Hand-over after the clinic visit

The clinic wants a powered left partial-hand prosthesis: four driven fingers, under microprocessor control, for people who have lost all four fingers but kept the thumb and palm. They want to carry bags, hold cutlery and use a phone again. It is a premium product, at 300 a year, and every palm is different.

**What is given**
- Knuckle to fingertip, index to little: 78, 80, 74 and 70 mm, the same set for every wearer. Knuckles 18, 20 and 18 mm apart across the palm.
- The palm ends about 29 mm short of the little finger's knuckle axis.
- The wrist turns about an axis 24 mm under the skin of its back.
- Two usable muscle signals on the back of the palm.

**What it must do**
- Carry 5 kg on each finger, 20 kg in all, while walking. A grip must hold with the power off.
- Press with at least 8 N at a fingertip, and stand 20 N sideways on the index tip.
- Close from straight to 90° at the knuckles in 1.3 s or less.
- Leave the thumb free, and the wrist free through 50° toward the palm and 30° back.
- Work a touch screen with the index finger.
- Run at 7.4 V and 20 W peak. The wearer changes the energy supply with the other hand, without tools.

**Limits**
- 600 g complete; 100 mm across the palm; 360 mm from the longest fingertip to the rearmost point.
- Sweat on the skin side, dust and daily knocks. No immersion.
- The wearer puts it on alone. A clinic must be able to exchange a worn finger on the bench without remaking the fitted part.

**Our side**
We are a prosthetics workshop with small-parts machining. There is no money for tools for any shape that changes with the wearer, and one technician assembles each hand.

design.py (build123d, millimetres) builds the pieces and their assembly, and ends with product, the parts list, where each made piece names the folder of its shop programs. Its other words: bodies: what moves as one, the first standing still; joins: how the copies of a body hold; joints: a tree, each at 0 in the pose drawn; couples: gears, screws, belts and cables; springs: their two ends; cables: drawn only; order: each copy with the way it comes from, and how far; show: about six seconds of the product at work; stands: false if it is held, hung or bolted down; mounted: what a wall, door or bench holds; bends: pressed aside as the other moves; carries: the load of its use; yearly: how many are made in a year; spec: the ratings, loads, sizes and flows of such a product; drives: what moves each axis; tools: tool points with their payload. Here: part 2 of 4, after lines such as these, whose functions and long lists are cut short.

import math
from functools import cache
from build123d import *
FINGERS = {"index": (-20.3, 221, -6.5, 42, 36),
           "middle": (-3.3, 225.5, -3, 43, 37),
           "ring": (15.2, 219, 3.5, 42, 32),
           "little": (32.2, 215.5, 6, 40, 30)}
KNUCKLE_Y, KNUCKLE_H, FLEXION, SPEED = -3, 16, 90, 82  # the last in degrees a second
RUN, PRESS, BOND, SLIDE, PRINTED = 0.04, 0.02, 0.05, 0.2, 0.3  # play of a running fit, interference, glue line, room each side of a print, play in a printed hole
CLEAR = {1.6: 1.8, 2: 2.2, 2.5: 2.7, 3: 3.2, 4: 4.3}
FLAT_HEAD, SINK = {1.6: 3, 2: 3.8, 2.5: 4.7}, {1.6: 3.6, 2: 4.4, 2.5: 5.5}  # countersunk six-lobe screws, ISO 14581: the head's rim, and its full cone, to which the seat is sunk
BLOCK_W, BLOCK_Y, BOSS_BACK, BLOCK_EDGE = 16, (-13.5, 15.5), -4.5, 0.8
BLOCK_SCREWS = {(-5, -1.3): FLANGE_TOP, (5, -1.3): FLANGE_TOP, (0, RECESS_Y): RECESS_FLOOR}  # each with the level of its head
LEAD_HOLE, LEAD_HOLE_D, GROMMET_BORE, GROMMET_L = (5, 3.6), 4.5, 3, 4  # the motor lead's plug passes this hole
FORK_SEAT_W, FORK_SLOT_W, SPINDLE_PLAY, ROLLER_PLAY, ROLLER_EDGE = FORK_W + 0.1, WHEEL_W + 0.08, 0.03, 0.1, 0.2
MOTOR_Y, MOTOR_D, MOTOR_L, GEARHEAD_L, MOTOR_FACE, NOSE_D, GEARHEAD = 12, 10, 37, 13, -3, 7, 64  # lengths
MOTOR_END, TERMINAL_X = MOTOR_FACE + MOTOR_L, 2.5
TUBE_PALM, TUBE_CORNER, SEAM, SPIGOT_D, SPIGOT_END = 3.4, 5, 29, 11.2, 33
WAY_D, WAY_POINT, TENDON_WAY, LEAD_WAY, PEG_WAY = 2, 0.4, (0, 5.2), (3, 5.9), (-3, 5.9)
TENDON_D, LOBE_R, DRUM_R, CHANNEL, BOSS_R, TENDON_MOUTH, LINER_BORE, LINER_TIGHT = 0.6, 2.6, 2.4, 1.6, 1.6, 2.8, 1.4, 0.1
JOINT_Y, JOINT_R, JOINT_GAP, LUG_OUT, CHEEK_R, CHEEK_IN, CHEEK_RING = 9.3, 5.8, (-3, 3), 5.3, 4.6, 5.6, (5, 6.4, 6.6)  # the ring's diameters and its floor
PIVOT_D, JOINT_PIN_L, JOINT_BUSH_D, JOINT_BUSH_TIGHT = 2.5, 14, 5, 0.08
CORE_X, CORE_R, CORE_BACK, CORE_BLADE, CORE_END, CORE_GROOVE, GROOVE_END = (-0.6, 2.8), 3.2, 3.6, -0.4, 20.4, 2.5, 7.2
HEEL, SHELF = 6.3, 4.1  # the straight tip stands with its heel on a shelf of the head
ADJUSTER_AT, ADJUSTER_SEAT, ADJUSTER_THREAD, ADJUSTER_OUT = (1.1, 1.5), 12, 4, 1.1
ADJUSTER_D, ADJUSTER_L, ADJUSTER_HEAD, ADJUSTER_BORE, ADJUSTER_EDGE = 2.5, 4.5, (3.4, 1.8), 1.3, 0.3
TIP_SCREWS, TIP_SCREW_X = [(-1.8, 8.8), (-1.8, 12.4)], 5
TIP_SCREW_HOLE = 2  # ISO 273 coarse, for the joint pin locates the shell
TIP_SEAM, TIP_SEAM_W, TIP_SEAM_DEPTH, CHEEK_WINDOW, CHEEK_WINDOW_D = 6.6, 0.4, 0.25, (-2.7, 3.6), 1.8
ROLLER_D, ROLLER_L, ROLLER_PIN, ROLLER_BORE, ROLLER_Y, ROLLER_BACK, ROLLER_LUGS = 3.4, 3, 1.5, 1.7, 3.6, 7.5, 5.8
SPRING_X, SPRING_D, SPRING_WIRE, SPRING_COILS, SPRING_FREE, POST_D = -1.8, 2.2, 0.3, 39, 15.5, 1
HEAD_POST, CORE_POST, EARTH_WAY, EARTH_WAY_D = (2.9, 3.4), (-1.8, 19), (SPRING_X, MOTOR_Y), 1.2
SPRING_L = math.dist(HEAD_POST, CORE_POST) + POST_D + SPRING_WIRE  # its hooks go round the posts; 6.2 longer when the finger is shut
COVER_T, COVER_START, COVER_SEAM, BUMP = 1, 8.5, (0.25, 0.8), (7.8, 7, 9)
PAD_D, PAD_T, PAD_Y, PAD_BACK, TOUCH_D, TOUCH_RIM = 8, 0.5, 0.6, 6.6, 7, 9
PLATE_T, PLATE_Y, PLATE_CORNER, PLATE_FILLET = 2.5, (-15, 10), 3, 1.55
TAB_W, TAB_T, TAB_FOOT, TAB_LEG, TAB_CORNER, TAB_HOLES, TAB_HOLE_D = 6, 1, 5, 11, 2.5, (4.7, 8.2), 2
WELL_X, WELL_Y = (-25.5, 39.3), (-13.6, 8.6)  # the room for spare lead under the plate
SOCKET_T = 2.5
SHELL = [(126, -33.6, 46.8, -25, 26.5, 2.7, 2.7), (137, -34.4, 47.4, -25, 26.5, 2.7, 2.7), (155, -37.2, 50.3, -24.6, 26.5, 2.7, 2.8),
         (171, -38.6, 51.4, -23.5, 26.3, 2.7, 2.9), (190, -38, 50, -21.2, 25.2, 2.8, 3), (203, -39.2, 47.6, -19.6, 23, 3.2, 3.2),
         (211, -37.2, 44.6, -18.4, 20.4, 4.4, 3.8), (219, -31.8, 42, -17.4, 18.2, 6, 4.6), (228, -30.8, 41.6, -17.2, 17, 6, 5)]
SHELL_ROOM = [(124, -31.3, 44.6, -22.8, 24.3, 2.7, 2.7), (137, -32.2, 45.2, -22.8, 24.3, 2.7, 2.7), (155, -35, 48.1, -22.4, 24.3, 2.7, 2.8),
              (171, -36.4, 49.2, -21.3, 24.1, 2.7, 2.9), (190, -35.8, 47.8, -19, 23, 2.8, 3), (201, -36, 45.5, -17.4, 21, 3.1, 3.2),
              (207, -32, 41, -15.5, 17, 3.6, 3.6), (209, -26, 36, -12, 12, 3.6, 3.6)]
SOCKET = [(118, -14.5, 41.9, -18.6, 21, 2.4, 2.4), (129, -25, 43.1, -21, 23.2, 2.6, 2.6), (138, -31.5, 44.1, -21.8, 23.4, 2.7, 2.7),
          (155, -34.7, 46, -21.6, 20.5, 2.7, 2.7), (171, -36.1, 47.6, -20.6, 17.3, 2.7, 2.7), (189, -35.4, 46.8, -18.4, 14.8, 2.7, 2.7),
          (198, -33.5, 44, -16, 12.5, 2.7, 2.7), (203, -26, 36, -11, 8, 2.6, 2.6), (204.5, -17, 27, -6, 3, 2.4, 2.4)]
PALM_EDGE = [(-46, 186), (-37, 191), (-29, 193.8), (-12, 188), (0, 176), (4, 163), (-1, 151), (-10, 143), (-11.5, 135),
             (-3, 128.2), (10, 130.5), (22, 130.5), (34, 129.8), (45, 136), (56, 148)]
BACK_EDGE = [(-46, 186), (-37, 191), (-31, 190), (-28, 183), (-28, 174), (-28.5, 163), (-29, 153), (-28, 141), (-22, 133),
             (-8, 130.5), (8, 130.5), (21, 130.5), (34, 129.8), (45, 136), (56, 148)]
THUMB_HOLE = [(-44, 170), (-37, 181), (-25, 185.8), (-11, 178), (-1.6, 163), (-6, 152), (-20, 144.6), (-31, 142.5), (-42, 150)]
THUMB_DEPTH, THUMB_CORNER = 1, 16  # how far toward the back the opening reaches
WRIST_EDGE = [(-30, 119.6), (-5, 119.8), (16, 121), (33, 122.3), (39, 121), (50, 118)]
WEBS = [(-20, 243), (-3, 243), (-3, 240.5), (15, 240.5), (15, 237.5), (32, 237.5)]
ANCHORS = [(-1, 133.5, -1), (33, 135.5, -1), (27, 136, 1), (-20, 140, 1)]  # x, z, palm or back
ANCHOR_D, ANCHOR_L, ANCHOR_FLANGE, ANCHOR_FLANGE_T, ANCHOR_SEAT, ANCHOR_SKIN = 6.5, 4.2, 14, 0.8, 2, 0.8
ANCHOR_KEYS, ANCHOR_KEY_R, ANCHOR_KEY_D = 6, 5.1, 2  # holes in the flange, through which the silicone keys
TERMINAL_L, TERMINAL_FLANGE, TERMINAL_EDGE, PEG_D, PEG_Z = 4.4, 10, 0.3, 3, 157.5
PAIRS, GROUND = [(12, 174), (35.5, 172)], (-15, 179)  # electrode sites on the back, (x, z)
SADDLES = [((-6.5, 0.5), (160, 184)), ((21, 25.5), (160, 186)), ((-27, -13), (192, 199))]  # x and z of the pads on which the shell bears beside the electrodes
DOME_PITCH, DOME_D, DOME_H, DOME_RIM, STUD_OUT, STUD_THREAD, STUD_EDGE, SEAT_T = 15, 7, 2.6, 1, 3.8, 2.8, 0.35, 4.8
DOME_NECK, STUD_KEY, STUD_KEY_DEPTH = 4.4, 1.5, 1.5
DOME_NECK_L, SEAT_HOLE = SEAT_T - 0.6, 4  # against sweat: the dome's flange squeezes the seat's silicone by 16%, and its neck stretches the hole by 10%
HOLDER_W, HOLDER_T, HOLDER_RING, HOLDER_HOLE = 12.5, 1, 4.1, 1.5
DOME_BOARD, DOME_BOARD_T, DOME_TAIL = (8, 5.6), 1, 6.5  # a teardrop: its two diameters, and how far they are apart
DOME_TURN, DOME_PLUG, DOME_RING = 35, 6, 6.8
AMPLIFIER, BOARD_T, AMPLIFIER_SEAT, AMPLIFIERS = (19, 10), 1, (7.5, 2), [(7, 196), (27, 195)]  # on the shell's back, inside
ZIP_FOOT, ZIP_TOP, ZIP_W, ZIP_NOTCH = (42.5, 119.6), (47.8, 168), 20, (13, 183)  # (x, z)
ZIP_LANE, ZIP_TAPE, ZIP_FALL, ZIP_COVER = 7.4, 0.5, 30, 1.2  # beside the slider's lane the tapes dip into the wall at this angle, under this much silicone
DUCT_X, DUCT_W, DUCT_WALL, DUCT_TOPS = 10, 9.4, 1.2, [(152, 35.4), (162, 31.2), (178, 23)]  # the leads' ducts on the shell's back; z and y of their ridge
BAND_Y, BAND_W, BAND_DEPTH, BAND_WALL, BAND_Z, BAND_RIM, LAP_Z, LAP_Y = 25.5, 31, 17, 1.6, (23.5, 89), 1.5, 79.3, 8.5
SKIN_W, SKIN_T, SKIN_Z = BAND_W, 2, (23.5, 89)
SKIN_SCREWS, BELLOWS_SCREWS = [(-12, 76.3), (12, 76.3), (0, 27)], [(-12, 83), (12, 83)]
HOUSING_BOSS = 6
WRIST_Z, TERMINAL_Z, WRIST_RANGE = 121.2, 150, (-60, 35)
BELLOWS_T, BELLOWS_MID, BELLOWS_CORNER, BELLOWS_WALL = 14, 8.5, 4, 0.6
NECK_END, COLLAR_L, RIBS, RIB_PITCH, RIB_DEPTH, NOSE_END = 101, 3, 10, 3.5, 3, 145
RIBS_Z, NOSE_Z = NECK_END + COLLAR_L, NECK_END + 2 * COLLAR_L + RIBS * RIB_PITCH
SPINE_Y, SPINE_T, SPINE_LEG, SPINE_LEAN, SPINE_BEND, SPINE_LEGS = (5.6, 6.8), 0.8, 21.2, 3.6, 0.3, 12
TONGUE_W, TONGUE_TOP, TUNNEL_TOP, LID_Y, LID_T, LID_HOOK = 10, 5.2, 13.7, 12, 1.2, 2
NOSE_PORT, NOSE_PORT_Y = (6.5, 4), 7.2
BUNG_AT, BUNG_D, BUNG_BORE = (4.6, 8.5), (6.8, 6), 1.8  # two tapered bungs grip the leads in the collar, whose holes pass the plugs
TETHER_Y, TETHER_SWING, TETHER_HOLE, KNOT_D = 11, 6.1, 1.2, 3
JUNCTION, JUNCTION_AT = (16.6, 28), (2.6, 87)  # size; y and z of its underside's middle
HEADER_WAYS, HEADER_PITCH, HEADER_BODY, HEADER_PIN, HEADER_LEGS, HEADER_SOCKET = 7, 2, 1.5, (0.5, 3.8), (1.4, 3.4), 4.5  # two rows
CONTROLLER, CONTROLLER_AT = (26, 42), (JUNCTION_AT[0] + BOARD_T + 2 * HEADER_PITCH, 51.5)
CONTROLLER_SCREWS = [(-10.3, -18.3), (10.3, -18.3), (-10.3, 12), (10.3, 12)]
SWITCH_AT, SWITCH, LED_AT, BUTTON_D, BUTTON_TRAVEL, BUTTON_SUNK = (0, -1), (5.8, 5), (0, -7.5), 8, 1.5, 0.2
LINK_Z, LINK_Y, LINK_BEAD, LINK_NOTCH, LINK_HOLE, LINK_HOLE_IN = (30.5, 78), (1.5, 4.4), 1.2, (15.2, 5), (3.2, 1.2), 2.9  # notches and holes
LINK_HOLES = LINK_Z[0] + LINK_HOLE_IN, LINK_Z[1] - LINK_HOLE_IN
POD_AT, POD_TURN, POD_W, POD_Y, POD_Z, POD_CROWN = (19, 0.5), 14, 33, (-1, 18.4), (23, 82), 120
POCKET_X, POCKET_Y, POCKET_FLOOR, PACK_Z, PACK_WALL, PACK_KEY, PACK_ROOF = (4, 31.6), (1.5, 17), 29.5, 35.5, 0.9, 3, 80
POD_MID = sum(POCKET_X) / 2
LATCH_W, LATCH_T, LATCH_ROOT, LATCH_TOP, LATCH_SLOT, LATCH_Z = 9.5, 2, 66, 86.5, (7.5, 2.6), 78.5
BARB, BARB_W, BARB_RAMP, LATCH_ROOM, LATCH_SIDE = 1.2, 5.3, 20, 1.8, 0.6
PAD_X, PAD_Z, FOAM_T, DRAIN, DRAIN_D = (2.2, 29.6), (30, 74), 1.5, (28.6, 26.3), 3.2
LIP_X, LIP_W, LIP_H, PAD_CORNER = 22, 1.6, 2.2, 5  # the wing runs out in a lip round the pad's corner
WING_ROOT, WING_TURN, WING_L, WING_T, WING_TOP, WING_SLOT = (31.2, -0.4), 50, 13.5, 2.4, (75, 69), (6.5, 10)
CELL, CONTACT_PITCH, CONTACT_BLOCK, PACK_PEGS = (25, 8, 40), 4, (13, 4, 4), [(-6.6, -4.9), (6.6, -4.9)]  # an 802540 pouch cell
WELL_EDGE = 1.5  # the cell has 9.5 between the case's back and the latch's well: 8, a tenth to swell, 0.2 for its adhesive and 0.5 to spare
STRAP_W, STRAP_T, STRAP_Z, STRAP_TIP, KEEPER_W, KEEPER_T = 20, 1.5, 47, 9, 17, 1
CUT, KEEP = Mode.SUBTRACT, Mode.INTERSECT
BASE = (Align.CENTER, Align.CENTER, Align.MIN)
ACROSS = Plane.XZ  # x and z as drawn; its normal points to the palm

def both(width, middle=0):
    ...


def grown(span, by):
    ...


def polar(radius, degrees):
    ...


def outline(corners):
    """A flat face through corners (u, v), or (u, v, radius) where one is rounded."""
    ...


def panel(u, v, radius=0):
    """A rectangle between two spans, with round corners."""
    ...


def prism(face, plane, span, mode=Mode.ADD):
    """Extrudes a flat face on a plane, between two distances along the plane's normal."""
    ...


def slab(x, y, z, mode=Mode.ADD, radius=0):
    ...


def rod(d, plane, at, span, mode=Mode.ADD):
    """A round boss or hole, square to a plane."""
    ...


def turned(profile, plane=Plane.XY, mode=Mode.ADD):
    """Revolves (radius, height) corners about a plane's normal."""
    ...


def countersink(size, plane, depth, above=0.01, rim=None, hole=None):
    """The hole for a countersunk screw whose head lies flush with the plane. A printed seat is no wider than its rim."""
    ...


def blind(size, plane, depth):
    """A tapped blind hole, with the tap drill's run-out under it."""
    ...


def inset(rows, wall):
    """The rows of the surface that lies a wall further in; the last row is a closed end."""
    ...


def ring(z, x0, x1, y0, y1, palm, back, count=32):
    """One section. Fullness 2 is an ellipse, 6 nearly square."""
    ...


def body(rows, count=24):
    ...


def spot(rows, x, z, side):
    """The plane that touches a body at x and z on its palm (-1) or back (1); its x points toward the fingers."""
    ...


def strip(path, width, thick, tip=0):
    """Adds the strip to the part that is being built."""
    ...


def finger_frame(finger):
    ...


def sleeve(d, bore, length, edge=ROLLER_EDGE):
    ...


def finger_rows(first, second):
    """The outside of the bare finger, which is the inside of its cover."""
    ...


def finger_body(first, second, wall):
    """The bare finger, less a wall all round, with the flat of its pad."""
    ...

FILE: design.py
def make_joint_head(finger):
    """Caps the motor housing, and carries the middle joint and the tendon's roller. Index and ring finger share one."""
    first, second = FINGERS[finger][3:5]
    joint, roller = Plane.YZ.shift_origin((0, JOINT_Y, first)), (ROLLER_Y, first - ROLLER_BACK)
    floor, scallop = -CORE_R - 0.3, CHEEK_R + 0.3
    with BuildPart() as head:
        add(finger_body(first, second, 0.1))
        with BuildSketch(joint):
            Polygon((-12, SEAM - first), (12, SEAM - first), (12, floor - 1.5), polar(JOINT_R, 48), (0, 0), polar(JOINT_R, 222), (-12, floor - 4), align=None)
            Circle(JOINT_R)
        extrude(amount=10, both=True, mode=KEEP)
        prism(panel((ROLLER_Y - ROLLER_D / 2, ROLLER_Y + 2), both(ROLLER_D + 1, roller[1]), 1.5), Plane.YZ, both(ROLLER_LUGS))
        for span in ((LUG_OUT, 10), (-10, -LUG_OUT)):  # the tip's cheeks swing here
            prism(outline([(-12, -scallop - 3), (-0.3, -scallop), (scallop, -scallop, scallop), (scallop, 12), (-12, 12)]), joint, span, CUT)
        prism(outline([(-12, floor), (SHELF, floor), (SHELF, 0), (12, 0), (12, 10), (-12, 10)]), joint, JOINT_GAP, CUT)
        rod(SPIGOT_D + PRINTED, Plane.XY, (0, MOTOR_Y), (SEAM, SPIGOT_END + PRINTED), CUT)
        rod(MOTOR_D + PRINTED, Plane.XY, (0, MOTOR_Y), (SEAM, MOTOR_END + PRINTED), CUT)
        rod(2 * TERMINAL_X + 2, Plane.XY, (0, MOTOR_Y), (SEAM, MOTOR_END + 1.6), CUT)  # the terminals, however the motor's thread leaves them
        slab((0, LEAD_WAY[0] + 0.9), (LEAD_WAY[1] - 0.6, MOTOR_Y), (SEAM, MOTOR_END + 1.6), CUT, radius=0.8)  # the lead
        rod(EARTH_WAY_D, Plane.XY, EARTH_WAY, (SEAM, first), CUT)  # the index finger's earth strand
        slab(both(1.8), (TENDON_WAY[1] - 0.9, 8), (SEAM, first), CUT)
        slab(both(ROLLER_L + 0.4), (0, 8), (roller[1] - ROLLER_D / 2 - 0.3, first), CUT)
        rod(ROLLER_PIN, Plane.YZ, roller, both(20), CUT)
        rod(JOINT_BUSH_D, joint, (0, 0), both(20), CUT)  # reamed in line after sintering
        rod(POST_D, joint, HEAD_POST, (-10, 0), CUT)
        prism(Pos(PEG_WAY) * Rot(0, 0, math.degrees(math.atan2(MOTOR_Y - PEG_WAY[1], -PEG_WAY[0]))) * panel((-WAY_D / 2 - 0.1, 3), both(WAY_D + SLIDE), 1),
              Plane.XY, (SEAM, SEAM + 4), CUT)  # the dowel clocks the head while it is bonded
    return head.part


def make_tendon_roller():
    return sleeve(ROLLER_D, ROLLER_BORE, ROLLER_L)


def make_joint_bush():
    return sleeve(JOINT_BUSH_D + JOINT_BUSH_TIGHT, PIVOT_D + SPINDLE_PLAY, LUG_OUT - JOINT_GAP[1])


CHANNEL_Y = (ADJUSTER_AT[1] - TENDON_D / 2, ADJUSTER_AT[1] - TENDON_D / 2 + CHANNEL)


def core_groove():
    """The tendon's way over the drum and round the boss to the adjuster, in the tip's y and z."""
    (near, far), roof, end = CHANNEL_Y, DRUM_R + CHANNEL, CHANNEL / 2 - 0.01
    with BuildSketch() as groove:
        add(outline([(0, 0), (0, DRUM_R), (far, DRUM_R, CHANNEL), (far, GROOVE_END, end), (near, GROOVE_END, end), (near, roof, BOSS_R), (-1.8, roof, BOSS_R),
                     (-7, roof + 2), (-7, -6), polar(6, 225)]))
        Circle(DRUM_R, mode=CUT)
    return groove.sketch


def make_tip_core():
    """Drum, heel and the seat of the tendon's adjuster; the spring lies beside it."""
    blade = (CORE_R + CORE_BLADE) / 2 - 0.01
    with BuildPart() as core:
        with BuildSketch(Plane.YZ):
            add(outline([(-CORE_R, -CORE_R, CORE_R), (CORE_R, -CORE_R, 2.3), (CORE_R, 0, 0.8), (HEEL, 0), (HEEL, 1.5, 1.5), (CORE_BACK, 6, 3), (CORE_BACK, ADJUSTER_SEAT),
                         (CORE_BLADE, ADJUSTER_SEAT, 0.8), (CORE_BLADE, CORE_END, blade), (-CORE_R, CORE_END, blade)]))
            Circle((PIVOT_D - PRESS) / 2, mode=CUT)
            with Locations(*TIP_SCREWS):
                Circle(0.8, mode=CUT)  # M1.6
            with Locations(CORE_POST):
                Circle(POST_D / 2, mode=CUT)
        extrude(amount=CORE_X[1])
        extrude(core.faces().sort_by(Axis.X)[0], -CORE_X[0])
        prism(core_groove(), Plane.YZ, (CORE_X[1] - CORE_GROOVE, CORE_X[1]), CUT)
        blind(ADJUSTER_D, Plane((*ADJUSTER_AT, ADJUSTER_SEAT)), ADJUSTER_THREAD)
        rod(ADJUSTER_D, Plane.XY, ADJUSTER_AT, (ADJUSTER_SEAT, CORE_END), CUT)
    return core.part


def make_tendon_adjuster():
    """A hollow M2.5 screw with a knurled head, on which the tendon's knot rests. A turn takes up 0.45 of cord, and it has four."""
    bore, r, head, top = ADJUSTER_BORE / 2, ADJUSTER_D / 2, ADJUSTER_HEAD[0] / 2, ADJUSTER_HEAD[1]
    with BuildPart() as adjuster:
        turned([(bore, -ADJUSTER_L), (r - ADJUSTER_EDGE, -ADJUSTER_L), (r, ADJUSTER_EDGE - ADJUSTER_L), (r, 0), (head, 0), (head, top - ROLLER_EDGE), (head - ROLLER_EDGE, top), (bore, top)])
    return adjuster.part


def tip_seam(first, second):
    """The line over the tip's back and sides, between its cheeks and its screws."""
    with BuildPart() as seam:
        slab(both(20), (CHEEK_WINDOW[0], 15), both(TIP_SEAM_W, TIP_SEAM))
        add(Pos(0, -JOINT_Y, -first) * finger_body(first, second, TIP_SEAM_DEPTH), mode=CUT)
    return seam.part


def make_tip_shell(finger):
    """The middle and end segments in one, with the end joint fixed."""
    first, second = FINGERS[finger][3:5]
    with BuildPart() as shell:
        add(Pos(0, -JOINT_Y, -first) * finger_body(first, second, -PRESS))  # stretches its cover
        with BuildSketch(Plane.YZ):
            Polygon((-CHEEK_R, 0), (CHEEK_R, 0), (CHEEK_R, 5), (12, 5), (12, 50), (-15, 50), (-15, 9), (-CHEEK_R, 9), align=None)
            Circle(CHEEK_R)
        extrude(amount=10, both=True, mode=KEEP)
        with BuildSketch(Plane.YZ):  # room for the head through 100 degrees, so that the knuckle's stop ends the stroke and not the tendon
            Circle(JOINT_R + 0.3)
            add(panel((-10, 0), (0, JOINT_R + 0.3)))
            add(outline([(-10, 0), (-3, 0), (-3, 7), (-CHEEK_R, 9), (-10, 9)]))
        extrude(amount=CHEEK_IN, both=True, mode=CUT)
        slab((JOINT_GAP[0], CORE_X[1]), (-CORE_R - PRINTED, 10), (0, CORE_END + PRINTED), CUT)  # the screws draw the core against one side
        slab((0, CORE_X[1] + 0.6), (CORE_BLADE, 10), (ADJUSTER_SEAT, CORE_END - 2), CUT)  # tweezers reach the adjuster from the back
        rod(PIVOT_D, Plane.YZ, (0, 0), both(20), CUT)  # drilled to size: the joint pin carries the cheeks too
        inner, outer, floor = CHEEK_RING
        for side in (1, -1):
            turned([(inner / 2, floor), (outer / 2, floor), (outer / 2, 10), (inner / 2, 10)], Plane((0, 0, 0), z_dir=(side, 0, 0)), CUT)
        rod(CHEEK_WINDOW_D, Plane.YZ, CHEEK_WINDOW, (0, 10), CUT)  # a peephole in the cheek beside the screws
        add(tip_seam(first, second), mode=CUT)
        for y, z in TIP_SCREWS:
            countersink(1.6, Plane((TIP_SCREW_X, y, z), z_dir=(1, 0, 0)), TIP_SCREW_X, 3, FLAT_HEAD[1.6] + SLIDE, TIP_SCREW_HOLE)
    return shell.part


def make_return_spring():
    """0.6 N on the straight tip and 2.6 N on the bent one, which is 1100 MPa in its hooks."""
    with BuildPart() as spring:
        Cylinder(SPRING_D / 2, SPRING_L, align=BASE)
        Hole(SPRING_D / 2 - SPRING_WIRE)
        for z in both(SPRING_L - POST_D - SPRING_WIRE, SPRING_L / 2):  # the hooks' eyes
            rod(POST_D, ACROSS, (0, z), both(SPRING_D), CUT)
    return spring.part


def roller_bump(first, wall):
    """The swelling of the cover over the tendon's roller."""
    with BuildPart() as bump:
        with Locations((0, ROLLER_Y + 0.7, first - ROLLER_BACK)):
            Box(*(size - 2 * wall for size in BUMP))
        fillet(bump.edges(), 1.3 - wall)
    return bump.part


def cover_forms(finger):
    """A cover's outside and its inside, each solid."""
    first, second = FINGERS[finger][3:5]
    seam = next(row for row, bare in zip(inset(finger_rows(first, second), -COVER_T - COVER_SEAM[0]), finger_rows(first, second)) if bare[0] == SEAM)
    with BuildPart() as outside:
        add(finger_body(first, second, -COVER_T))
        add(roller_bump(first, 0))
        extrude(Face(ring(*seam)), COVER_SEAM[1], dir=(0, 0, 1))  # the step over the end of the motor housing
        rod(TOUCH_RIM if finger == "index" else PAD_D, ACROSS, (0, first + second - PAD_BACK), (-PAD_Y - 0.5, PAD_T - PAD_Y))
        slab(both(30), both(60), (0, COVER_START), CUT)
    with BuildPart() as inside:
        add(finger_body(first, second, 0))
        add(roller_bump(first, 0.9))
    return outside.part, inside.part


def make_finger_cover(finger):
    outside, inside = cover_forms(finger)
    with BuildPart() as cover:
        add(outside)
        add(inside, mode=CUT)
        if finger == "index":
            add(TOUCH_PAD_PLACE * make_touch_pad(), mode=CUT)
    return cover.part


TOUCH_PAD_PLACE = ACROSS.location * Pos(0, sum(FINGERS["index"][3:5]) - PAD_BACK, (PAD_T - COVER_T) / 2 - PAD_Y)


def make_touch_pad():
    """Goes right through the cover, and lies on the tip's conductive paint."""
    return sleeve(TOUCH_D, 0, COVER_T + PAD_T, 0)


# ================================================================ plate, shell and socket
# finger, palm or back, x. A carried load pulls on those of the palm side
TABS = [("index", -1, 1.5), ("middle", -1, 0), ("ring", -1, 0), ("little", -1, -2), ("index", 1, 6), ("little", 1, -6.5)]


def seat_plane(finger, drop=0):
    return Plane(finger_frame(finger) * Pos(0, 0, -KNUCKLE_H - drop))


def steps(drop=0, past=0, hollows=(), aside=0):
    """The corners, in x and z, of the plate's stepped face, or of one that is lower by drop. Each step stands beside the lower block."""
    def line(finger, u, v, du, dv):
        plane = seat_plane(finger)
        return Axis(plane.from_local_coords((u, 0, v)), plane.x_dir * du + plane.z_dir * dv)

    half, riser = BLOCK_W / 2, BLOCK_W / 2 + SLIDE + drop + aside
    seat = {finger: line(finger, 0, -drop, 1, 0) for finger in FINGERS}
    risers = [line(finger, u, 0, 0, 1) for finger, u in (("index", -half - past), ("index", riser), ("ring", -riser), ("little", -riser), ("little", half + past))]
    points = [seat[finger].intersect(upward) for k, finger in enumerate(FINGERS) for upward in risers[k:k + 2]]
    return [(p.X, p.Z, PLATE_FILLET)[:3 if k in hollows else 2] for k, p in enumerate(points)]


def above(corners):
    return outline([*corners, (corners[-1][0], 260), (corners[0][0], 260)])


def plate_profile():
    return outline(steps(0, 0, (1, 4, 6)) + steps(PLATE_T, 0, (2, 3, 5))[::-1])


def plate_plan(wider=0):
    """The plate seen from the fingers, with its corners cut."""
    (x0, x1), (y0, y1), c = grown((steps()[0][0], steps()[-1][0]), wider), grown(PLATE_Y, wider), PLATE_CORNER
    return outline([(x0 + c, y0), (x1 - c, y0), (x1, y0 + c), (x1, y1 - c), (x1 - c, y1), (x0 + c, y1), (x0, y1 - c), (x0, y0 + c)])


def make_mounting_plate():
    with BuildPart() as plate:
        prism(plate_profile(), ACROSS, (-PLATE_Y[1], -PLATE_Y[0]))
        prism(plate_plan(), Plane.XY, (200, 240), KEEP)
        for finger in FINGERS:
            for at in BLOCK_SCREWS:
                rod(2, seat_plane(finger), at, (-PLATE_T - 1, 0), CUT)  # M2
            rod(LEAD_HOLE_D, seat_plane(finger), LEAD_HOLE, (-PLATE_T - 8, 2), CUT)
    return plate.part


def make_plate_tab():
    """Welded under the plate and bonded into the shell. Its outer corner is the origin."""
    with BuildPart() as tab:
        prism(outline([(0, 0, 2 * TAB_T), (TAB_FOOT, 0), (TAB_FOOT, -TAB_T), (TAB_T, -TAB_T, TAB_T), (TAB_T, -TAB_LEG), (0, -TAB_LEG)]), Plane.YZ, both(TAB_W))
        prism(outline([(-TAB_W / 2, 1), (-TAB_W / 2, -TAB_LEG, TAB_CORNER), (TAB_W / 2, -TAB_LEG, TAB_CORNER), (TAB_W / 2, 1)]), ACROSS, both(20), KEEP)
        for z in TAB_HOLES:
            rod(TAB_HOLE_D, ACROSS, (0, -z), both(2 * TAB_T), CUT)
    return tab.part


def tab_place(finger, side, x):
    y = WELL_Y[side > 0] - side * BOND - KNUCKLE_Y
    return seat_plane(finger, PLATE_T).location * Pos(x, y, 0) * Rot(0, 0, 180 * (side > 0))


def upright(plane):
    return Plane(plane.origin, (0, 0, 1), (plane.z_dir.X, plane.z_dir.Y, 0))


ANCHOR_FACES = [upright(spot(SHELL_ROOM, *anchor)).offset(-0.6) for anchor in ANCHORS]  # upright, so that the socket slides in
AMPLIFIER_SEATS = [spot(SHELL_ROOM, x, z, 1).offset(-AMPLIFIER_SEAT[1]) for x, z in AMPLIFIERS]
PAIR_SEATS = [spot(SOCKET, x, z, 1).offset(0.6) for x, z in PAIRS]
GROUND_SEAT = spot(SOCKET, *GROUND, 1).offset(0.6)
DOME_PLACES = [seat.location * Pos(way * DOME_PITCH / 2, 0, 0) * Rot(0, 0, -90 - way * DOME_TURN) for seat in PAIR_SEATS for way in (1, -1)] + [GROUND_SEAT.location]
TERMINAL_SEAT = Plane((0, BAND_Y + BELLOWS_MID - BELLOWS_T / 2, TERMINAL_Z), (1, 0, 0), (0, 1, 0))
ZIP_SEAT = Plane((ZIP_FOOT[0], 0, ZIP_FOOT[1]), (ZIP_TOP[0] - ZIP_FOOT[0], 0, ZIP_TOP[1] - ZIP_FOOT[1]), (ZIP_TOP[1] - ZIP_FOOT[1], 0, ZIP_FOOT[0] - ZIP_TOP[0]))
ZIP_L, ZIP_ACROSS = math.dist(ZIP_FOOT, ZIP_TOP), Plane(ZIP_SEAT.location * Plane.YZ.location)


def below(edge):
    """All that lies under a smooth edge in x and z."""
    (x0, z0), (x1, z1) = edge[0], edge[-1]
    return Wire([Edge.make_spline(edge, parameters=list(range(len(edge)))), *Wire.make_polygon([(x1, z1), (x1, 100), (x0, 100), (x0, z0)], close=False).edges()])


def plate_room():
    with BuildPart() as room:
        prism(above(steps(PLATE_T + BOND, 12, (2, 3, 5), 0.8)), ACROSS, both(80))
        prism(plate_plan(SLIDE), Plane.XY, (200, 260), KEEP)
    return room.part


def saddles():
    """Pads inside the shell that follow the back of the socket, and keep the shell off the electrodes."""
    with BuildPart() as pads:
        for x, z in SADDLES:
            prism(panel(x, z, 2), ACROSS, (-30, -5))
        add(Pos(0, 1, 0) * body(SHELL_ROOM), mode=KEEP)
        add(Pos(0, BOND, 0) * body(SOCKET), mode=CUT)
    return pads.part


def duct(x, wall=0):
    """A blister that takes leads from the bellows' nose up into the shell."""
    mouth = (NOSE_END + SLIDE + wall, BAND_Y + NOSE_PORT_Y + NOSE_PORT[1] / 2 + SLIDE + DUCT_WALL)
    return Solid.make_loft([Pos(0, 0, z) * panel(both(DUCT_W - 2 * wall, x), (16, top - wall), 3 - wall).outer_wire() for z, top in (mouth, *DUCT_TOPS)])


def make_shell():
    with BuildPart() as shell:
        add(body(SHELL))
        add([duct(x) for x in both(2 * DUCT_X)])
        add(body(SHELL_ROOM), mode=CUT)
        for x in both(2 * DUCT_X):
            add(duct(x, DUCT_WALL), mode=CUT)
            slab(both(NOSE_PORT[0], x), both(NOSE_PORT[1], BAND_Y + NOSE_PORT_Y), (NOSE_END, NOSE_END + 3), CUT, radius=1.5)
        add(saddles())
        add(Solid.make_loft([ACROSS.offset(-y) * below(edge) for y, edge in ((-35, PALM_EDGE), (-2, PALM_EDGE), (12, BACK_EDGE), (35, BACK_EDGE))], ruled=True), mode=CUT)
        prism(above(steps(0, 12)), ACROSS, both(80), CUT)
        with BuildSketch(ACROSS.offset(-PLATE_Y[1] - SLIDE)):  # webs, propped and shielded by the fairings on either side
            Polygon((WEBS[0][0], 213), (WEBS[-1][0], 213), *WEBS[::-1], align=None)
            for x, z, splay, *_ in FINGERS.values():
                with Locations(Pos(x, z) * Rot(0, 0, -splay)):
                    add(panel(both(BLOCK_W + 2 * SLIDE), (0, 40)), mode=CUT)
        extrude(amount=-4.5)
        add(plate_room(), mode=CUT)
        slab(WELL_X, WELL_Y, (204, 240), CUT, radius=3)
        for plane in ANCHOR_FACES:
            rod(9, plane, (0, 0), (0, ANCHOR_SEAT))
            rod(8, plane, (0, 0), (ANCHOR_SEAT, 5), CUT)
            rod(CLEAR[4], plane, (0, 0), both(10), CUT)
        for plane in AMPLIFIER_SEATS:
            rod(AMPLIFIER_SEAT[0], plane, (0, 0), (0, AMPLIFIER_SEAT[1] + 0.6))
        rod(TERMINAL_FLANGE + 1, TERMINAL_SEAT, (0, 0), (ANCHOR_FLANGE_T - TERMINAL_L, 0))
        rod(ANCHOR_D + PRINTED, TERMINAL_SEAT, (0, 0), both(10), CUT)
        rod(PEG_D + 2 * SLIDE, ACROSS, (0, PEG_Z), (-30, -20), CUT)
        prism(outline([(-ZIP_NOTCH[0] / 2, 120), (ZIP_NOTCH[0] / 2, 120), (ZIP_NOTCH[0] / 2, ZIP_NOTCH[1], 6), (-ZIP_NOTCH[0] / 2, ZIP_NOTCH[1], 6)]), Plane.YZ, (30, 60), CUT)
    return shell.part


def flanged_insert(flange, length):
    """M4 right through."""
    r = ANCHOR_D / 2
    turned([(2, 0), (r, 0), (r, ANCHOR_FLANGE_T - length), (flange / 2, ANCHOR_FLANGE_T - length), (flange / 2, -length), (2, -length)])


ANCHOR_HOLES = [polar(ANCHOR_KEY_R, 360 * k / ANCHOR_KEYS) for k in range(ANCHOR_KEYS)]


def make_anchor():
    """Primed and embedded in the socket: 280 mm2 of bond and six keys take its 50 N."""
    with BuildPart() as anchor:
        flanged_insert(ANCHOR_FLANGE, ANCHOR_L)
        for at in ANCHOR_HOLES:
            rod(ANCHOR_KEY_D, Plane.XY, at, (-ANCHOR_L, 0), CUT)
    return anchor.part

def make_socket_terminal():
    """The insert in the shell's back that takes the bellows' screw."""
    with BuildPart() as terminal:
        flanged_insert(TERMINAL_FLANGE, TERMINAL_L)
        chamfer(terminal.faces().sort_by(Axis.Z)[-1].outer_wire().edges(), TERMINAL_EDGE)
    return terminal.part


def holder_plan(domes, wider=0):
    with BuildSketch() as plan:
        if domes == 2:
            SlotCenterToCenter(DOME_PITCH, HOLDER_W + wider)
        else:
            Circle((HOLDER_W + wider) / 2)
    return plan.sketch


def holder_holes(domes):
    """(place, diameter): the studs' holes, and those through which the silicone keys."""
    if domes == 1:
        return [((0, 0), DOME_NECK + SLIDE)] + [(polar(HOLDER_RING, 60 * k), HOLDER_HOLE) for k in range(6)]
    ends = [(way * (DOME_PITCH / 2 + u), v) for way in (-1, 1) for u, v in (polar(HOLDER_RING, a) for a in (-90, -30, 30, 90))]
    return [((x, 0), DOME_NECK + SLIDE) for x in both(DOME_PITCH)] + [(at, HOLDER_HOLE) for at in ends + [(0, -3), (0, 3)]]


def make_dome_holder(domes):
    with BuildPart() as holder:
        prism(holder_plan(domes), Plane.XY, (0, HOLDER_T))
        for at, d in holder_holes(domes):
            rod(d, Plane.XY, at, (0, HOLDER_T), CUT)
    return holder.part


HOLDER_PLACE = Pos(0, 0, -(SEAT_T + HOLDER_T) / 2)
ANCHOR_PLACES = [plane.location for plane in ANCHOR_FACES]


def zip_section(width, low, high, shoulder=0):
    """Across the zip: level in the lane, and falling away on both sides; its top stays level a shoulder further."""
    lane, half, fall = ZIP_LANE / 2, width / 2, math.tan(math.radians(ZIP_FALL))
    side = [(lane, low), (half, low - fall * (half - lane)), (half, high - fall * (half - lane - shoulder)), (lane + shoulder, high)]
    return outline(side + [(-v, w) for v, w in side[::-1]])


@cache
def socket_inserts():
    """The anchors, the holders and the zip where they lie in the silicone."""
    return [*(place * make_anchor() for place in ANCHOR_PLACES), *(seat.location * HOLDER_PLACE * make_dome_holder(2) for seat in PAIR_SEATS),
            GROUND_SEAT.location * HOLDER_PLACE * make_dome_holder(1), ZIP_SEAT.location * make_zip()]


@cache
def socket_room():
    rows = inset(SOCKET, SOCKET_T)
    return body([(rows[0][0] - 3, rows[0][1] + 2.5, *rows[0][2:])] + rows[1:])


@cache
def socket_features():
    """The socket's pads, and its holes and slit."""
    with BuildPart() as pads:
        for plane in ANCHOR_FACES:
            rim, skin = ANCHOR_FLANGE / 2, -ANCHOR_L - ANCHOR_SKIN
            turned([(0, 0), (4, 0), (rim + 1.5, -2.9), (rim + 2, -3.8), (rim + 0.6, skin), (0, skin)], plane)
        for seat, domes in (*((seat, 2) for seat in PAIR_SEATS), (GROUND_SEAT, 1)):
            prism(holder_plan(domes, 2), seat, (-SEAT_T, 0))
        prism(zip_section(ZIP_W + 3, -1.9, ZIP_TAPE, ZIP_COVER / math.sin(math.radians(ZIP_FALL))), ZIP_ACROSS, (0, ZIP_L + 4))
    with BuildPart() as holes:
        for plane in ANCHOR_FACES:
            rod(4, plane, (0, 0), (-ANCHOR_L, 0))
        for place in DOME_PLACES:
            rod(SEAT_HOLE, Plane(place), (0, 0), (-SEAT_T, 0))
            rod(DOME_NECK + SLIDE, Plane(place * HOLDER_PLACE), (0, 0), (0, HOLDER_T))
        prism(panel((-5, ZIP_L - 4), both(1)), ZIP_SEAT, (-6, ZIP_TAPE))  # the zip closes this slit
    return pads.part, holes.part


def thumb_opening():
    with BuildPart() as opening:
        prism(Face(Wire([Edge.make_spline(THUMB_HOLE, periodic=True)])), ACROSS, (-20, 40))
        prism(panel((-70, THUMB_DEPTH), (141, 187), THUMB_CORNER), Plane.YZ, (-50, 10), KEEP)
    return opening.part


@cache
def socket_outside():
    with BuildPart() as outside:
        add(body(SOCKET))
        prism(Face(below(WRIST_EDGE)), ACROSS, both(80), CUT)
        add(thumb_opening(), mode=CUT)
    return outside.part


def make_socket():
    pads, holes = socket_features()
    with BuildPart() as socket:
        add(socket_outside())
        add(socket_room(), mode=CUT)
        add(pads)
        add(holes, mode=CUT)
        add(socket_inserts(), mode=CUT)
    return socket.part


def make_zip():
    """Its tapes are primed, and cured into the socket's wall."""
    with BuildPart() as zipper:
        prism(zip_section(ZIP_W, 0, ZIP_TAPE), Plane.YZ, (0, ZIP_L + 2))
        slab((0, ZIP_L - 4), both(1), (0, ZIP_TAPE), CUT)
        with Locations(*[(1 + 2 * k, way * 1.5, ZIP_TAPE) for k in range(int(ZIP_L / 2) - 3) for way in (-1, 1)]):
            Box(1.2, 2, 1.2, align=BASE)
        slab((ZIP_L - 6, ZIP_L + 1), both(7), (ZIP_TAPE, 2.6), radius=2)
        slab((ZIP_L - 4, ZIP_L - 1), both(2), (2.6, 4.6))
        pull = Plane((ZIP_L - 3, 0, 3.4)).rotated((0, -3, 0))
        prism(panel((0, 16.5), both(5.5), 2), pull, (0, 0.9))
        rod(2.6, pull, (13, 0), (0, 0.9), CUT)
    return zipper.part


def make_dome():
    """The origin is the shoulder on which the nut clamps the board; a hexagon key in the stud (M3) holds it against the nut."""
    with BuildPart() as dome:
        with BuildSketch(Plane.XZ):
            with BuildLine():
                Polyline((0, -DOME_NECK_L - DOME_H), (0, STUD_OUT), (1.5 - STUD_EDGE, STUD_OUT), (1.5, STUD_OUT - STUD_EDGE), (1.5, 0), (DOME_NECK / 2, 0), (DOME_NECK / 2, -DOME_NECK_L),
                         (DOME_D / 2, -DOME_NECK_L), (DOME_D / 2, -DOME_NECK_L - DOME_RIM))
                TangentArc((0, -DOME_NECK_L - DOME_H), (DOME_D / 2, -DOME_NECK_L - DOME_RIM), tangent=(1, 0))
            make_face()
        revolve(axis=Axis.Z)
        r, floor = (STUD_KEY - RUN) / 2, STUD_OUT - STUD_KEY_DEPTH - 0.5
        turned([(0, STUD_OUT), (r, STUD_OUT), (r, floor), (0, floor - 0.36 * r)], mode=CUT)  # room for the broach's chips
        key_socket(STUD_KEY, STUD_OUT, STUD_KEY_DEPTH)
    return dome.part


def make_dome_board():
    with BuildPart() as board:
        with BuildSketch():
            big, small = (d / 2 for d in DOME_BOARD)
            lean = math.degrees(math.acos((big - small) / DOME_TAIL))
            Circle(big)
            with Locations((DOME_TAIL, 0)):
                Circle(small)
            (a, b), (c, d) = polar(big, lean), polar(small, lean)
            Polygon((a, b), (a, -b), (DOME_TAIL + c, -d), (DOME_TAIL + c, d), align=None)
            Circle(CLEAR[3] / 2, mode=CUT)
        extrude(amount=DOME_BOARD_T)
    return board.part


def bare_board(size, holes=()):
    with BuildPart() as board:
        slab(both(size[0]), both(size[1]), (0, BOARD_T), radius=1)
        for at in holes:
            rod(CLEAR[2], Plane.XY, at, (0, BOARD_T), CUT)
    return board.part


def make_amplifier_board():
    return bare_board(AMPLIFIER)


# ================================================================ bellows
BAND = Pos(0, BAND_Y, 0)
BACKWARD = Plane((0, 0, 0), (-1, 0, 0), (0, 1, 0))  # a board's parts face the back; its y points toward the fingers


def bellows_section(less=0):
    return panel(both(BAND_W - 2 * less), both(BELLOWS_T - 2 * less, BELLOWS_MID), BELLOWS_CORNER - less)


def insert_hole(size, at, depth):
    rod(size + 1, ACROSS, at, (-BAND_RIM - depth, -BAND_RIM), CUT)


def neck(y):
    """The bellows' plug between two depths, stepped down where the housing laps over it."""
    top = BELLOWS_MID + BELLOWS_T / 2
    with BuildPart() as plug:
        prism(outline([(-BAND_W / 2, BAND_RIM, 1), (BAND_W / 2, BAND_RIM, 1), (BAND_W / 2, top, BELLOWS_CORNER), (-BAND_W / 2, top, BELLOWS_CORNER)]), Plane.XY, (LAP_Z + SLIDE, NECK_END))
        prism(panel(both(40), (LAP_Y - SLIDE, 20)) - band_section(BAND_WALL + SLIDE), Plane.XY, (LAP_Z, BAND_Z[1] + SLIDE), CUT)
        slab(both(40), y, (LAP_Z, NECK_END), KEEP)
    return plug.part


def spine():
    """A zigzag leaf that stretches, shortens and bends every way with the wrist, at under 1.2% strain when the tether is taut; it is solid 19 short."""
    turn, half = lambda degrees: (degrees, SPINE_BEND, 0), (SPINE_LEG - SPINE_T) / 2 - SPINE_BEND
    path = [0.7, turn(90 - SPINE_LEAN), half]
    for k in range(SPINE_LEGS):
        path += [turn((-1) ** (k + 1) * (180 - 2 * SPINE_LEAN)), SPINE_LEG]
    path[-1:] = [half, turn(SPINE_LEAN - 90), 2]
    with BuildPart() as leaf:
        strip(path, SPINE_Y[1] - SPINE_Y[0], SPINE_T)
    return Plane((0, sum(SPINE_Y) / 2, RIBS_Z - 0.5), (0, 0, 1), (1, 0, 0)).location * leaf.part


TRAY_W = JUNCTION[0] + 2 * SLIDE
BUNG_PLACES = [Pos(x, BUNG_AT[1], NECK_END) for x in both(2 * BUNG_AT[0])]


def make_bellows_core():
    """The plug, an open tray for the junction board, and the spine that follows the wrist."""
    with BuildPart() as core:
        add(neck((0, LID_Y)))
        slab(both(TRAY_W), (JUNCTION_AT[0], LID_Y), (LAP_Z, NECK_END), CUT)
        prism(bellows_section(BELLOWS_WALL - PRESS), Plane.XY, (NECK_END, RIBS_Z))
        slab(both(TRAY_W), (TUNNEL_TOP - LID_T, TUNNEL_TOP), (NECK_END, NECK_END + LID_HOOK), CUT)  # for the lid's hook
        for place in BUNG_PLACES:
            turned([(0, 0), (BUNG_D[0] / 2, 0), (BUNG_D[1] / 2, COLLAR_L), (0, COLLAR_L)], Plane(place), CUT)
        rod(TETHER_HOLE, Plane.XY, (0, TETHER_Y), (NECK_END, RIBS_Z), CUT)
        add(spine())
        prism(panel(both(TONGUE_W), (NOSE_Z - COLLAR_L - 0.5, NOSE_END - 2), 1), ACROSS, (-SPINE_Y[1], -SPINE_Y[0]))  # bonded into the nose
        for at in BELLOWS_SCREWS:
            insert_hole(2.5, at, 5.2)
    return core.part


def make_lead_bung():
    """Slit, so that it goes round its leads; a pull on them draws it tighter into its cone. Its bore is drawn as the leads hold it open."""
    with BuildPart() as bung:
        turned([(BUNG_BORE / 2, 0), (BUNG_D[0] / 2 + SLIDE, 0), (BUNG_D[1] / 2 + SLIDE, COLLAR_L), (BUNG_BORE / 2, COLLAR_L)])
    return bung.part


def make_bellows_nose():
    """Ends the bellows on the shell: finger leads enter on the left, electrode cables on the right, and are sealed in with silicone."""
    foot, start = BELLOWS_MID - BELLOWS_T / 2, NOSE_Z - COLLAR_L
    with BuildPart() as nose:
        prism(bellows_section(), Plane.XY, (NOSE_Z, NOSE_END))
        fillet(nose.edges().group_by(Axis.Z)[-1], 1)
        prism(bellows_section(BELLOWS_WALL - PRESS), Plane.XY, (start, NOSE_Z))
        prism(panel(both(TONGUE_W), (NOSE_Z, PEG_Z + PEG_D), 2), ACROSS, (-TONGUE_TOP, -foot))
        slab(both(TONGUE_W + 2 * SLIDE), (SPINE_Y[0], SPINE_Y[1] + SLIDE), (start, NOSE_END - 2 + SLIDE), CUT)
        for x in both(2 * DUCT_X):
            slab(both(NOSE_PORT[0], x), both(NOSE_PORT[1], NOSE_PORT_Y), (start, NOSE_END), CUT, radius=1.5)
        rod(TETHER_HOLE, Plane.XY, (0, TETHER_Y), (start, NOSE_END), CUT)
        rod(KNOT_D, Plane.XY, (0, TETHER_Y), (NOSE_Z, NOSE_END), CUT)
        rod(CLEAR[4], ACROSS, (0, TERMINAL_Z), both(20), CUT)
        rod(PEG_D, ACROSS, (0, PEG_Z), (-foot, 2.4 - foot))  # clocks it on the shell
    return nose.part


def bellows_body(wall, past=0):
    """The folded sleeve, solid, less a wall all round. Laid flat its folds are 80 long, and 12 when they are shut."""
    start, end, deep = NECK_END - past, NOSE_Z + past, RIB_DEPTH + BELLOWS_WALL + 0.3
    root = (RIB_PITCH / 2 - BELLOWS_WALL) / 2 + wall
    crest = RIB_PITCH / 2 - root - 0.01
    wave = [(deep, start), (wall, start)]
    for z in (RIBS_Z + (k + 0.5) * RIB_PITCH for k in range(RIBS)):
        wave += [(wall, z - root, crest), (wall + RIB_DEPTH, z - root, root - 0.01), (wall + RIB_DEPTH, z + root, root - 0.01), (wall, z + root, crest)]
    section = Plane((0, BELLOWS_MID - BELLOWS_T / 2, 0), (0, 1, 0), (1, 0, 0)) * outline(wave + [(wall, end), (deep, end)])
    with BuildPart() as sleeve:
        sweep(section, bellows_section().outer_wire())
        prism(bellows_section(deep), Plane.XY, (start, end))
    return sleeve.part


def make_bellows_cover():
    with BuildPart() as cover:
        add(bellows_body(0))
        add(bellows_body(BELLOWS_WALL, 1), mode=CUT)
    return cover.part


def make_junction_board():
    return bare_board(JUNCTION)


def make_board_protector():
    """The lid over the junction board's plugs: it hooks under the collar, and the housing's lap holds it down."""
    top, hook, end = BELLOWS_MID + BELLOWS_T / 2, grown((TUNNEL_TOP - LID_T, TUNNEL_TOP), -SLIDE), NECK_END - SLIDE
    with BuildPart() as lid:
        add(neck((LID_Y, top)))
        slab(both(TRAY_W), (LID_Y, top - LID_T), (LAP_Z, NECK_END), CUT)
        slab(both(40), (LID_Y, top), (end, NECK_END), CUT)
        slab(both(TRAY_W - 2), (hook[0], top - LID_T), (end - LID_T, end))
        slab(both(TRAY_W - 2), hook, (end, end + LID_HOOK))
    return lid.part


HEADER_PINS = [(HEADER_PITCH * (k - (HEADER_WAYS - 1) / 2), HEADER_PITCH * (row + 0.5)) for k in range(HEADER_WAYS) for row in (0, 1)]
PLUG_LEGS = [(x, HEADER_BODY + HEADER_LEGS[y > HEADER_PITCH]) for x, y in HEADER_PINS]
SOCKET_LEGS = [(x, -SLIDE - HEADER_SOCKET - HEADER_LEGS[y < HEADER_PITCH]) for x, y in HEADER_PINS]
HEADER_Z = JUNCTION_AT[1] - JUNCTION[1] / 2


def header_body(length):
    """Both halves stand on y = 0 and meet at z = 0."""
    slab(both(HEADER_WAYS * HEADER_PITCH), (0, 2 * HEADER_PITCH), length)


def make_band_plug():
    pin = HEADER_PIN[0]
    with BuildPart() as plug:
        header_body((0, HEADER_BODY))
        for (x, y), (_, leg) in zip(HEADER_PINS, PLUG_LEGS):
            slab(both(pin, x), both(pin, y), (-HEADER_PIN[1], leg))
            slab(both(pin, x), (0, y + pin / 2), both(pin, leg))
    return plug.part


def make_band_socket():
    pin = HEADER_PIN[0]
    with BuildPart() as socket:
        header_body((-SLIDE - HEADER_SOCKET, -SLIDE))
        for (x, y), (_, leg) in zip(HEADER_PINS, SOCKET_LEGS):
            slab(both(pin + 0.1, x), both(pin + 0.1, y), (-SLIDE - HEADER_PIN[1], 0), CUT)
            slab(both(pin, x), both(pin, y), (leg, -SLIDE - HEADER_SOCKET))
            slab(both(pin, x), (y - pin / 2, 2 * HEADER_PITCH), both(pin, leg))
    return socket.part


# ================================================================ wristband
def band_section(less=0):
    half = BAND_W / 2 - less
    return outline([(-half, BAND_RIM), (half, BAND_RIM), (half, BAND_DEPTH - less, 4.5 - less), (-half, BAND_DEPTH - less, 4.5 - less)])


def controller_plane(height=0):
    return Plane(Pos(0, CONTROLLER_AT[0] + height, CONTROLLER_AT[1]) * BACKWARD.location)


def make_band_housing():
    with BuildPart() as housing:
        prism(band_section(), Plane.XY, BAND_Z)
        fillet(housing.edges().group_by(Axis.Z)[0].filter_by(lambda e: e.center().Y > BAND_RIM + 0.1), 1.5)
        prism(band_section(BAND_WALL), Plane.XY, (BAND_Z[0] + BAND_WALL, BAND_Z[1]), CUT)
        slab(both(40), (0, LAP_Y), (LAP_Z, BAND_Z[1]), CUT)
        for at in SKIN_SCREWS:
            rod(HOUSING_BOSS, ACROSS, at, (BAND_WALL - BAND_DEPTH + 0.4 * bool(at[0]) - 0.1, -BAND_RIM))
            insert_hole(2, at, 4.2)
        top = BAND_DEPTH - CONTROLLER_AT[0]
        for at in CONTROLLER_SCREWS:
            rod(4.6, controller_plane(), at, (BOARD_T, top - 1.2))
            rod(1.6, controller_plane(), at, (BOARD_T, BOARD_T + 5), CUT)
        rod(BUTTON_D + 2.5, controller_plane(), SWITCH_AT, (BOARD_T + SWITCH[1] + PRINTED, top - 1))  # guides the button
        rod(BUTTON_D + 0.5, controller_plane(), SWITCH_AT, (4, top), CUT)
        rod(BUTTON_D + 3, controller_plane(), SWITCH_AT, (top - 0.6, top), CUT)
        rod(2 + PRINTED, controller_plane(), LED_AT, (4, top), CUT)
        slab(both(40), (0, LINK_Y[1]), grown(LINK_Z, SLIDE / 2 - LINK_NOTCH[1]), CUT)
        for x in ((-20, -LINK_NOTCH[0]), (LINK_NOTCH[0], 20)):
            slab(x, (0, LINK_Y[1]), LINK_Z, CUT)
        slab(both(40), (0, LINK_Y[1]), both(LINK_HOLE[0], LINK_HOLES[0]), CUT)  # the packs' leads
        prism(band_section(), Plane.XY, BAND_Z, KEEP)
    return housing.part


SKIN = ACROSS.offset(SKIN_T - BAND_RIM)  # the plate's face on the arm


def skin_plan():
    half = SKIN_W / 2
    return outline([(-half, SKIN_Z[0], 2), (half, SKIN_Z[0], 2), (half, SKIN_Z[1], 6), (-half, SKIN_Z[1], 6)])


def make_underside_plate():
    with BuildPart() as plate:
        prism(skin_plan(), SKIN, (-SKIN_T, 0))
        for size, places in ((2, SKIN_SCREWS), (2.5, BELLOWS_SCREWS)):
            for at in places:
                countersink(size, SKIN.shift_origin(SKIN.from_local_coords(at)), SKIN_T)
    return plate.part


def make_controller_board():
    return bare_board(CONTROLLER, CONTROLLER_SCREWS)


def make_power_switch():
    with BuildPart() as switch:
        Box(SWITCH[0], SWITCH[0], SWITCH[1], align=BASE)
        slab(both(2.1), both(2.1), (SWITCH[1] - 1 - BUTTON_TRAVEL, SWITCH[1]), CUT)
    return switch.part


def make_power_button():
    """The switch's plunger with its round cap, which lies below the housing's face, out of the way of knocks."""
    top = BAND_DEPTH - CONTROLLER_AT[0] - BOARD_T
    with BuildPart() as button:
        rod(BUTTON_D, Plane.XY, (0, 0), (SWITCH[1] + BUTTON_TRAVEL, top - BUTTON_SUNK))
        fillet(button.edges().group_by(Axis.Z)[-1], 0.6)
        slab(both(2), both(2), (SWITCH[1] - 1, SWITCH[1] + BUTTON_TRAVEL))
    return button.part


def make_light_pipe():
    return sleeve(2, 0, 6, 0.2)


POD = Pos(*POD_AT, 0) * Rot(0, 0, -POD_TURN)  # the right pod in the band's frame
WING = Pos(*WING_ROOT, 0) * Rot(0, 0, -WING_TURN)  # the wing in the pod's frame, x toward its tip


def link_section(wider=0):
    """The rubber hinge between housing and pod, with a bead at each end."""
    inner, (y0, y1) = BAND_W / 2 - BAND_WALL, LINK_Y
    pod = lambda x, y: tuple((POD * Pos(x, y, 0)).position)[:2]
    (low, high), (near, far) = grown((0.9, 4.4), wider), grown((1.2, 2.9), wider)
    return outline([(inner - 1.6, y0), (BAND_W / 2 + 0.5, y0), pod(-0.5, low), pod(far, low), pod(far, high + LINK_BEAD), pod(near, high + LINK_BEAD), pod(near, high),
                    pod(-0.5, high), (BAND_W / 2 + 0.5, y1), (inner, y1), (inner, y1 + LINK_BEAD), (inner - 1.6, y1 + LINK_BEAD)])


def link_hole(z):
    """Takes a pack's wires side by side, and is sealed round them with silicone."""
    return panel(both(LINK_HOLE[1], sum(LINK_Y) / 2), both(LINK_HOLE[0], z), 0.4)


def make_pod_link():
    with BuildPart() as link:
        prism(link_section(), Plane.XY, LINK_Z)
        for z, end in zip(LINK_HOLES, LINK_Z):  # alike at both ends, so that it serves on either side
            prism(link_hole(z), Plane.YZ, (0, 30), CUT)
            slab((0, LINK_NOTCH[0]), (0, 10), both(2 * LINK_NOTCH[1], end), CUT)  # clears the boss of the plate's screw
    return link.part


PACK_MID = sum(POCKET_Y) / 2


def pack_section(less=0):
    """The pocket, or what lies in it. Its two bevels let the pack in one way round only."""
    (x0, x1), (y0, y1) = both(POCKET_X[1] - POCKET_X[0] - 2 * less), grown(POCKET_Y, -less)
    key, corner = PACK_KEY - less * math.tan(math.radians(22.5)) * math.sqrt(2), max(1.7 - less, 0.5)
    return outline([(x0, y0 + key), (x0 + key, y0), (x1 - key, y0), (x1, y0 + key), (x1, y1, corner), (x0, y1, corner)])


def crown(middle):
    """The curve of a pod's front end, which its pack shares."""
    return Pos(middle, POD_Z[1] - POD_CROWN) * Face(Wire.make_circle(POD_CROWN))


def barb():
    """The latch's catch and its ramp, in y and z."""
    front, catch = POCKET_Y[0] + SLIDE, LATCH_Z + LATCH_SLOT[1] / 2 - 2 * SLIDE
    return outline([(front, catch), (front - BARB, catch), (front - BARB, catch - 0.4), (front, catch - 0.4 - BARB / math.tan(math.radians(BARB_RAMP)))])


def wing_lip():
    (_, x), (_, z) = grown(PAD_X, LIP_W), grown(PAD_Z, LIP_W)
    with BuildPart() as lip:
        prism(outline([(LIP_X, POD_Y[0]), (x, POD_Y[0] - LIP_H), (POD_W, POD_Y[0] - LIP_H), (POD_W, 0), (LIP_X, 0)]), Plane.XY, (PAD_Z[0], z))
        prism(outline([(LIP_X, PAD_Z[1]), (PAD_X[1], PAD_Z[1] - PAD_CORNER), (x + 1, z - 3 * PAD_CORNER), (x + 1, z, PAD_CORNER + LIP_W), (LIP_X, z)]), ACROSS, both(10), KEEP)
    return lip.part


def make_right_holder():
    floor_y = POCKET_Y[0], POCKET_Y[1] - 1.5
    with BuildPart() as holder:
        prism(outline([(0, POD_Y[0], 1), (POD_W, POD_Y[0], 1), (POD_W, POD_Y[1], 3), (0, POD_Y[1], 3)]), Plane.XY, POD_Z)
        with BuildSketch(ACROSS) as plan:
            add(panel((0, POD_W), (POD_Z[0], POD_Z[1] + 1)))
            add(crown(POD_MID), mode=KEEP)
            fillet(plan.vertices().filter_by(lambda v: abs(v.X - POD_MID) > 1), 2.5)
        extrude(amount=20, both=True, mode=KEEP)
        prism(outline([(POD_Y[0], POD_Z[0], 1.5), (20, POD_Z[0]), (20, POD_Z[1]), (POD_Y[0], POD_Z[1], 1.8)]), Plane.YZ, (0, POD_W), KEEP)
        wing = Plane(WING * ACROSS.location)
        prism(outline([(-1, POD_Z[0]), (WING_L, POD_Z[0], 3), (WING_L, WING_TOP[1], 3), (-1, WING_TOP[0])]), wing, both(WING_T))
        prism(panel(WING_SLOT, both(STRAP_W + 2, STRAP_Z), 1), wing, both(WING_T), CUT)
        add(wing_lip())
        prism(outline([(PAD_X[0], PAD_Z[0], 1), (PAD_X[1], PAD_Z[0], 1), (PAD_X[1], PAD_Z[1], PAD_CORNER), (PAD_X[0], PAD_Z[1], 1)]), ACROSS, (0, LIP_H - POD_Y[0]), CUT)
        prism(Pos(POD_MID, 0) * pack_section(), Plane.XY, (PACK_Z, POD_Z[1]), CUT)
        slab((POCKET_X[0] - 2, POCKET_X[1] - 2), floor_y, (POCKET_FLOOR, PACK_Z), CUT)  # contacts and their leads
        for gap, mode in ((1.4, Mode.ADD), (SLIDE, CUT)):  # the contact block's nest
            slab(both(CONTACT_BLOCK[0] + 2 * gap, POD_MID), both(CONTACT_BLOCK[1] + 2 * gap, PACK_MID), (POCKET_FLOOR, POCKET_FLOOR + 2), mode)
        prism(panel(both(17, POD_MID), (58, 90), 6), ACROSS, (-20, -POCKET_Y[1] + 1), CUT)  # the thumb slides the pack out here
        with BuildSketch(ACROSS):
            with Locations((POD_MID, LATCH_Z)):
                RectangleRounded(*LATCH_SLOT, 1)
        extrude(amount=2, both=True, mode=CUT)
        prism(Pos(-SLIDE, -SLIDE) * barb(), Plane.YZ, both(BARB_W + 4 * SLIDE, POD_MID), CUT)  # room for the barb's ramp
        rod(DRAIN_D, ACROSS, DRAIN, both(40), CUT)
        gully = POD_MID + CONTACT_BLOCK[0] / 2 + 1.6, POCKET_X[1] - 2  # the pocket's floor falls into the drain, over its whole depth
        prism(outline([(gully[0], POCKET_FLOOR), (gully[1] - 2, DRAIN[1]), (gully[1], DRAIN[1]), (gully[1], POCKET_FLOOR)]), ACROSS, (-floor_y[1], -floor_y[0]), CUT)
        prism(panel((3, 12), both(1.2, 27.5), 0.5), ACROSS, (-0.5, 2), CUT)
        prism(POD.inverse() * link_section(BOND), Plane.XY, (LINK_Z[0], POD_Z[1]), CUT)
    return holder.part


def make_left_holder():
    with BuildPart() as holder:
        add(make_right_holder())
        mirror(about=Plane.YZ, mode=Mode.REPLACE)
    return holder.part


def make_pod_pad():
    (x0, x1), (z0, z1) = both(PAD_X[1] - PAD_X[0] - 2 * SLIDE), grown(PAD_Z, -SLIDE)
    with BuildPart() as pad:
        prism(outline([(x0, z0, 1), (x1, z0, 1), (x1, z1, PAD_CORNER), (x0, z1, 1)]), Plane.XY, both(FOAM_T))
    return pad.part


PACK_Y = grown(POCKET_Y, -SLIDE)


def latch_well(x, y):
    """The block round the latch, with no edge toward the cell."""
    with BuildPart() as block:
        slab(x, y, (LATCH_ROOT - 5, POD_Z[1]))
        fillet(block.edges().group_by(Axis.Y)[-1].sort_by(Axis.Z)[:-1], WELL_EDGE)
    return block.part
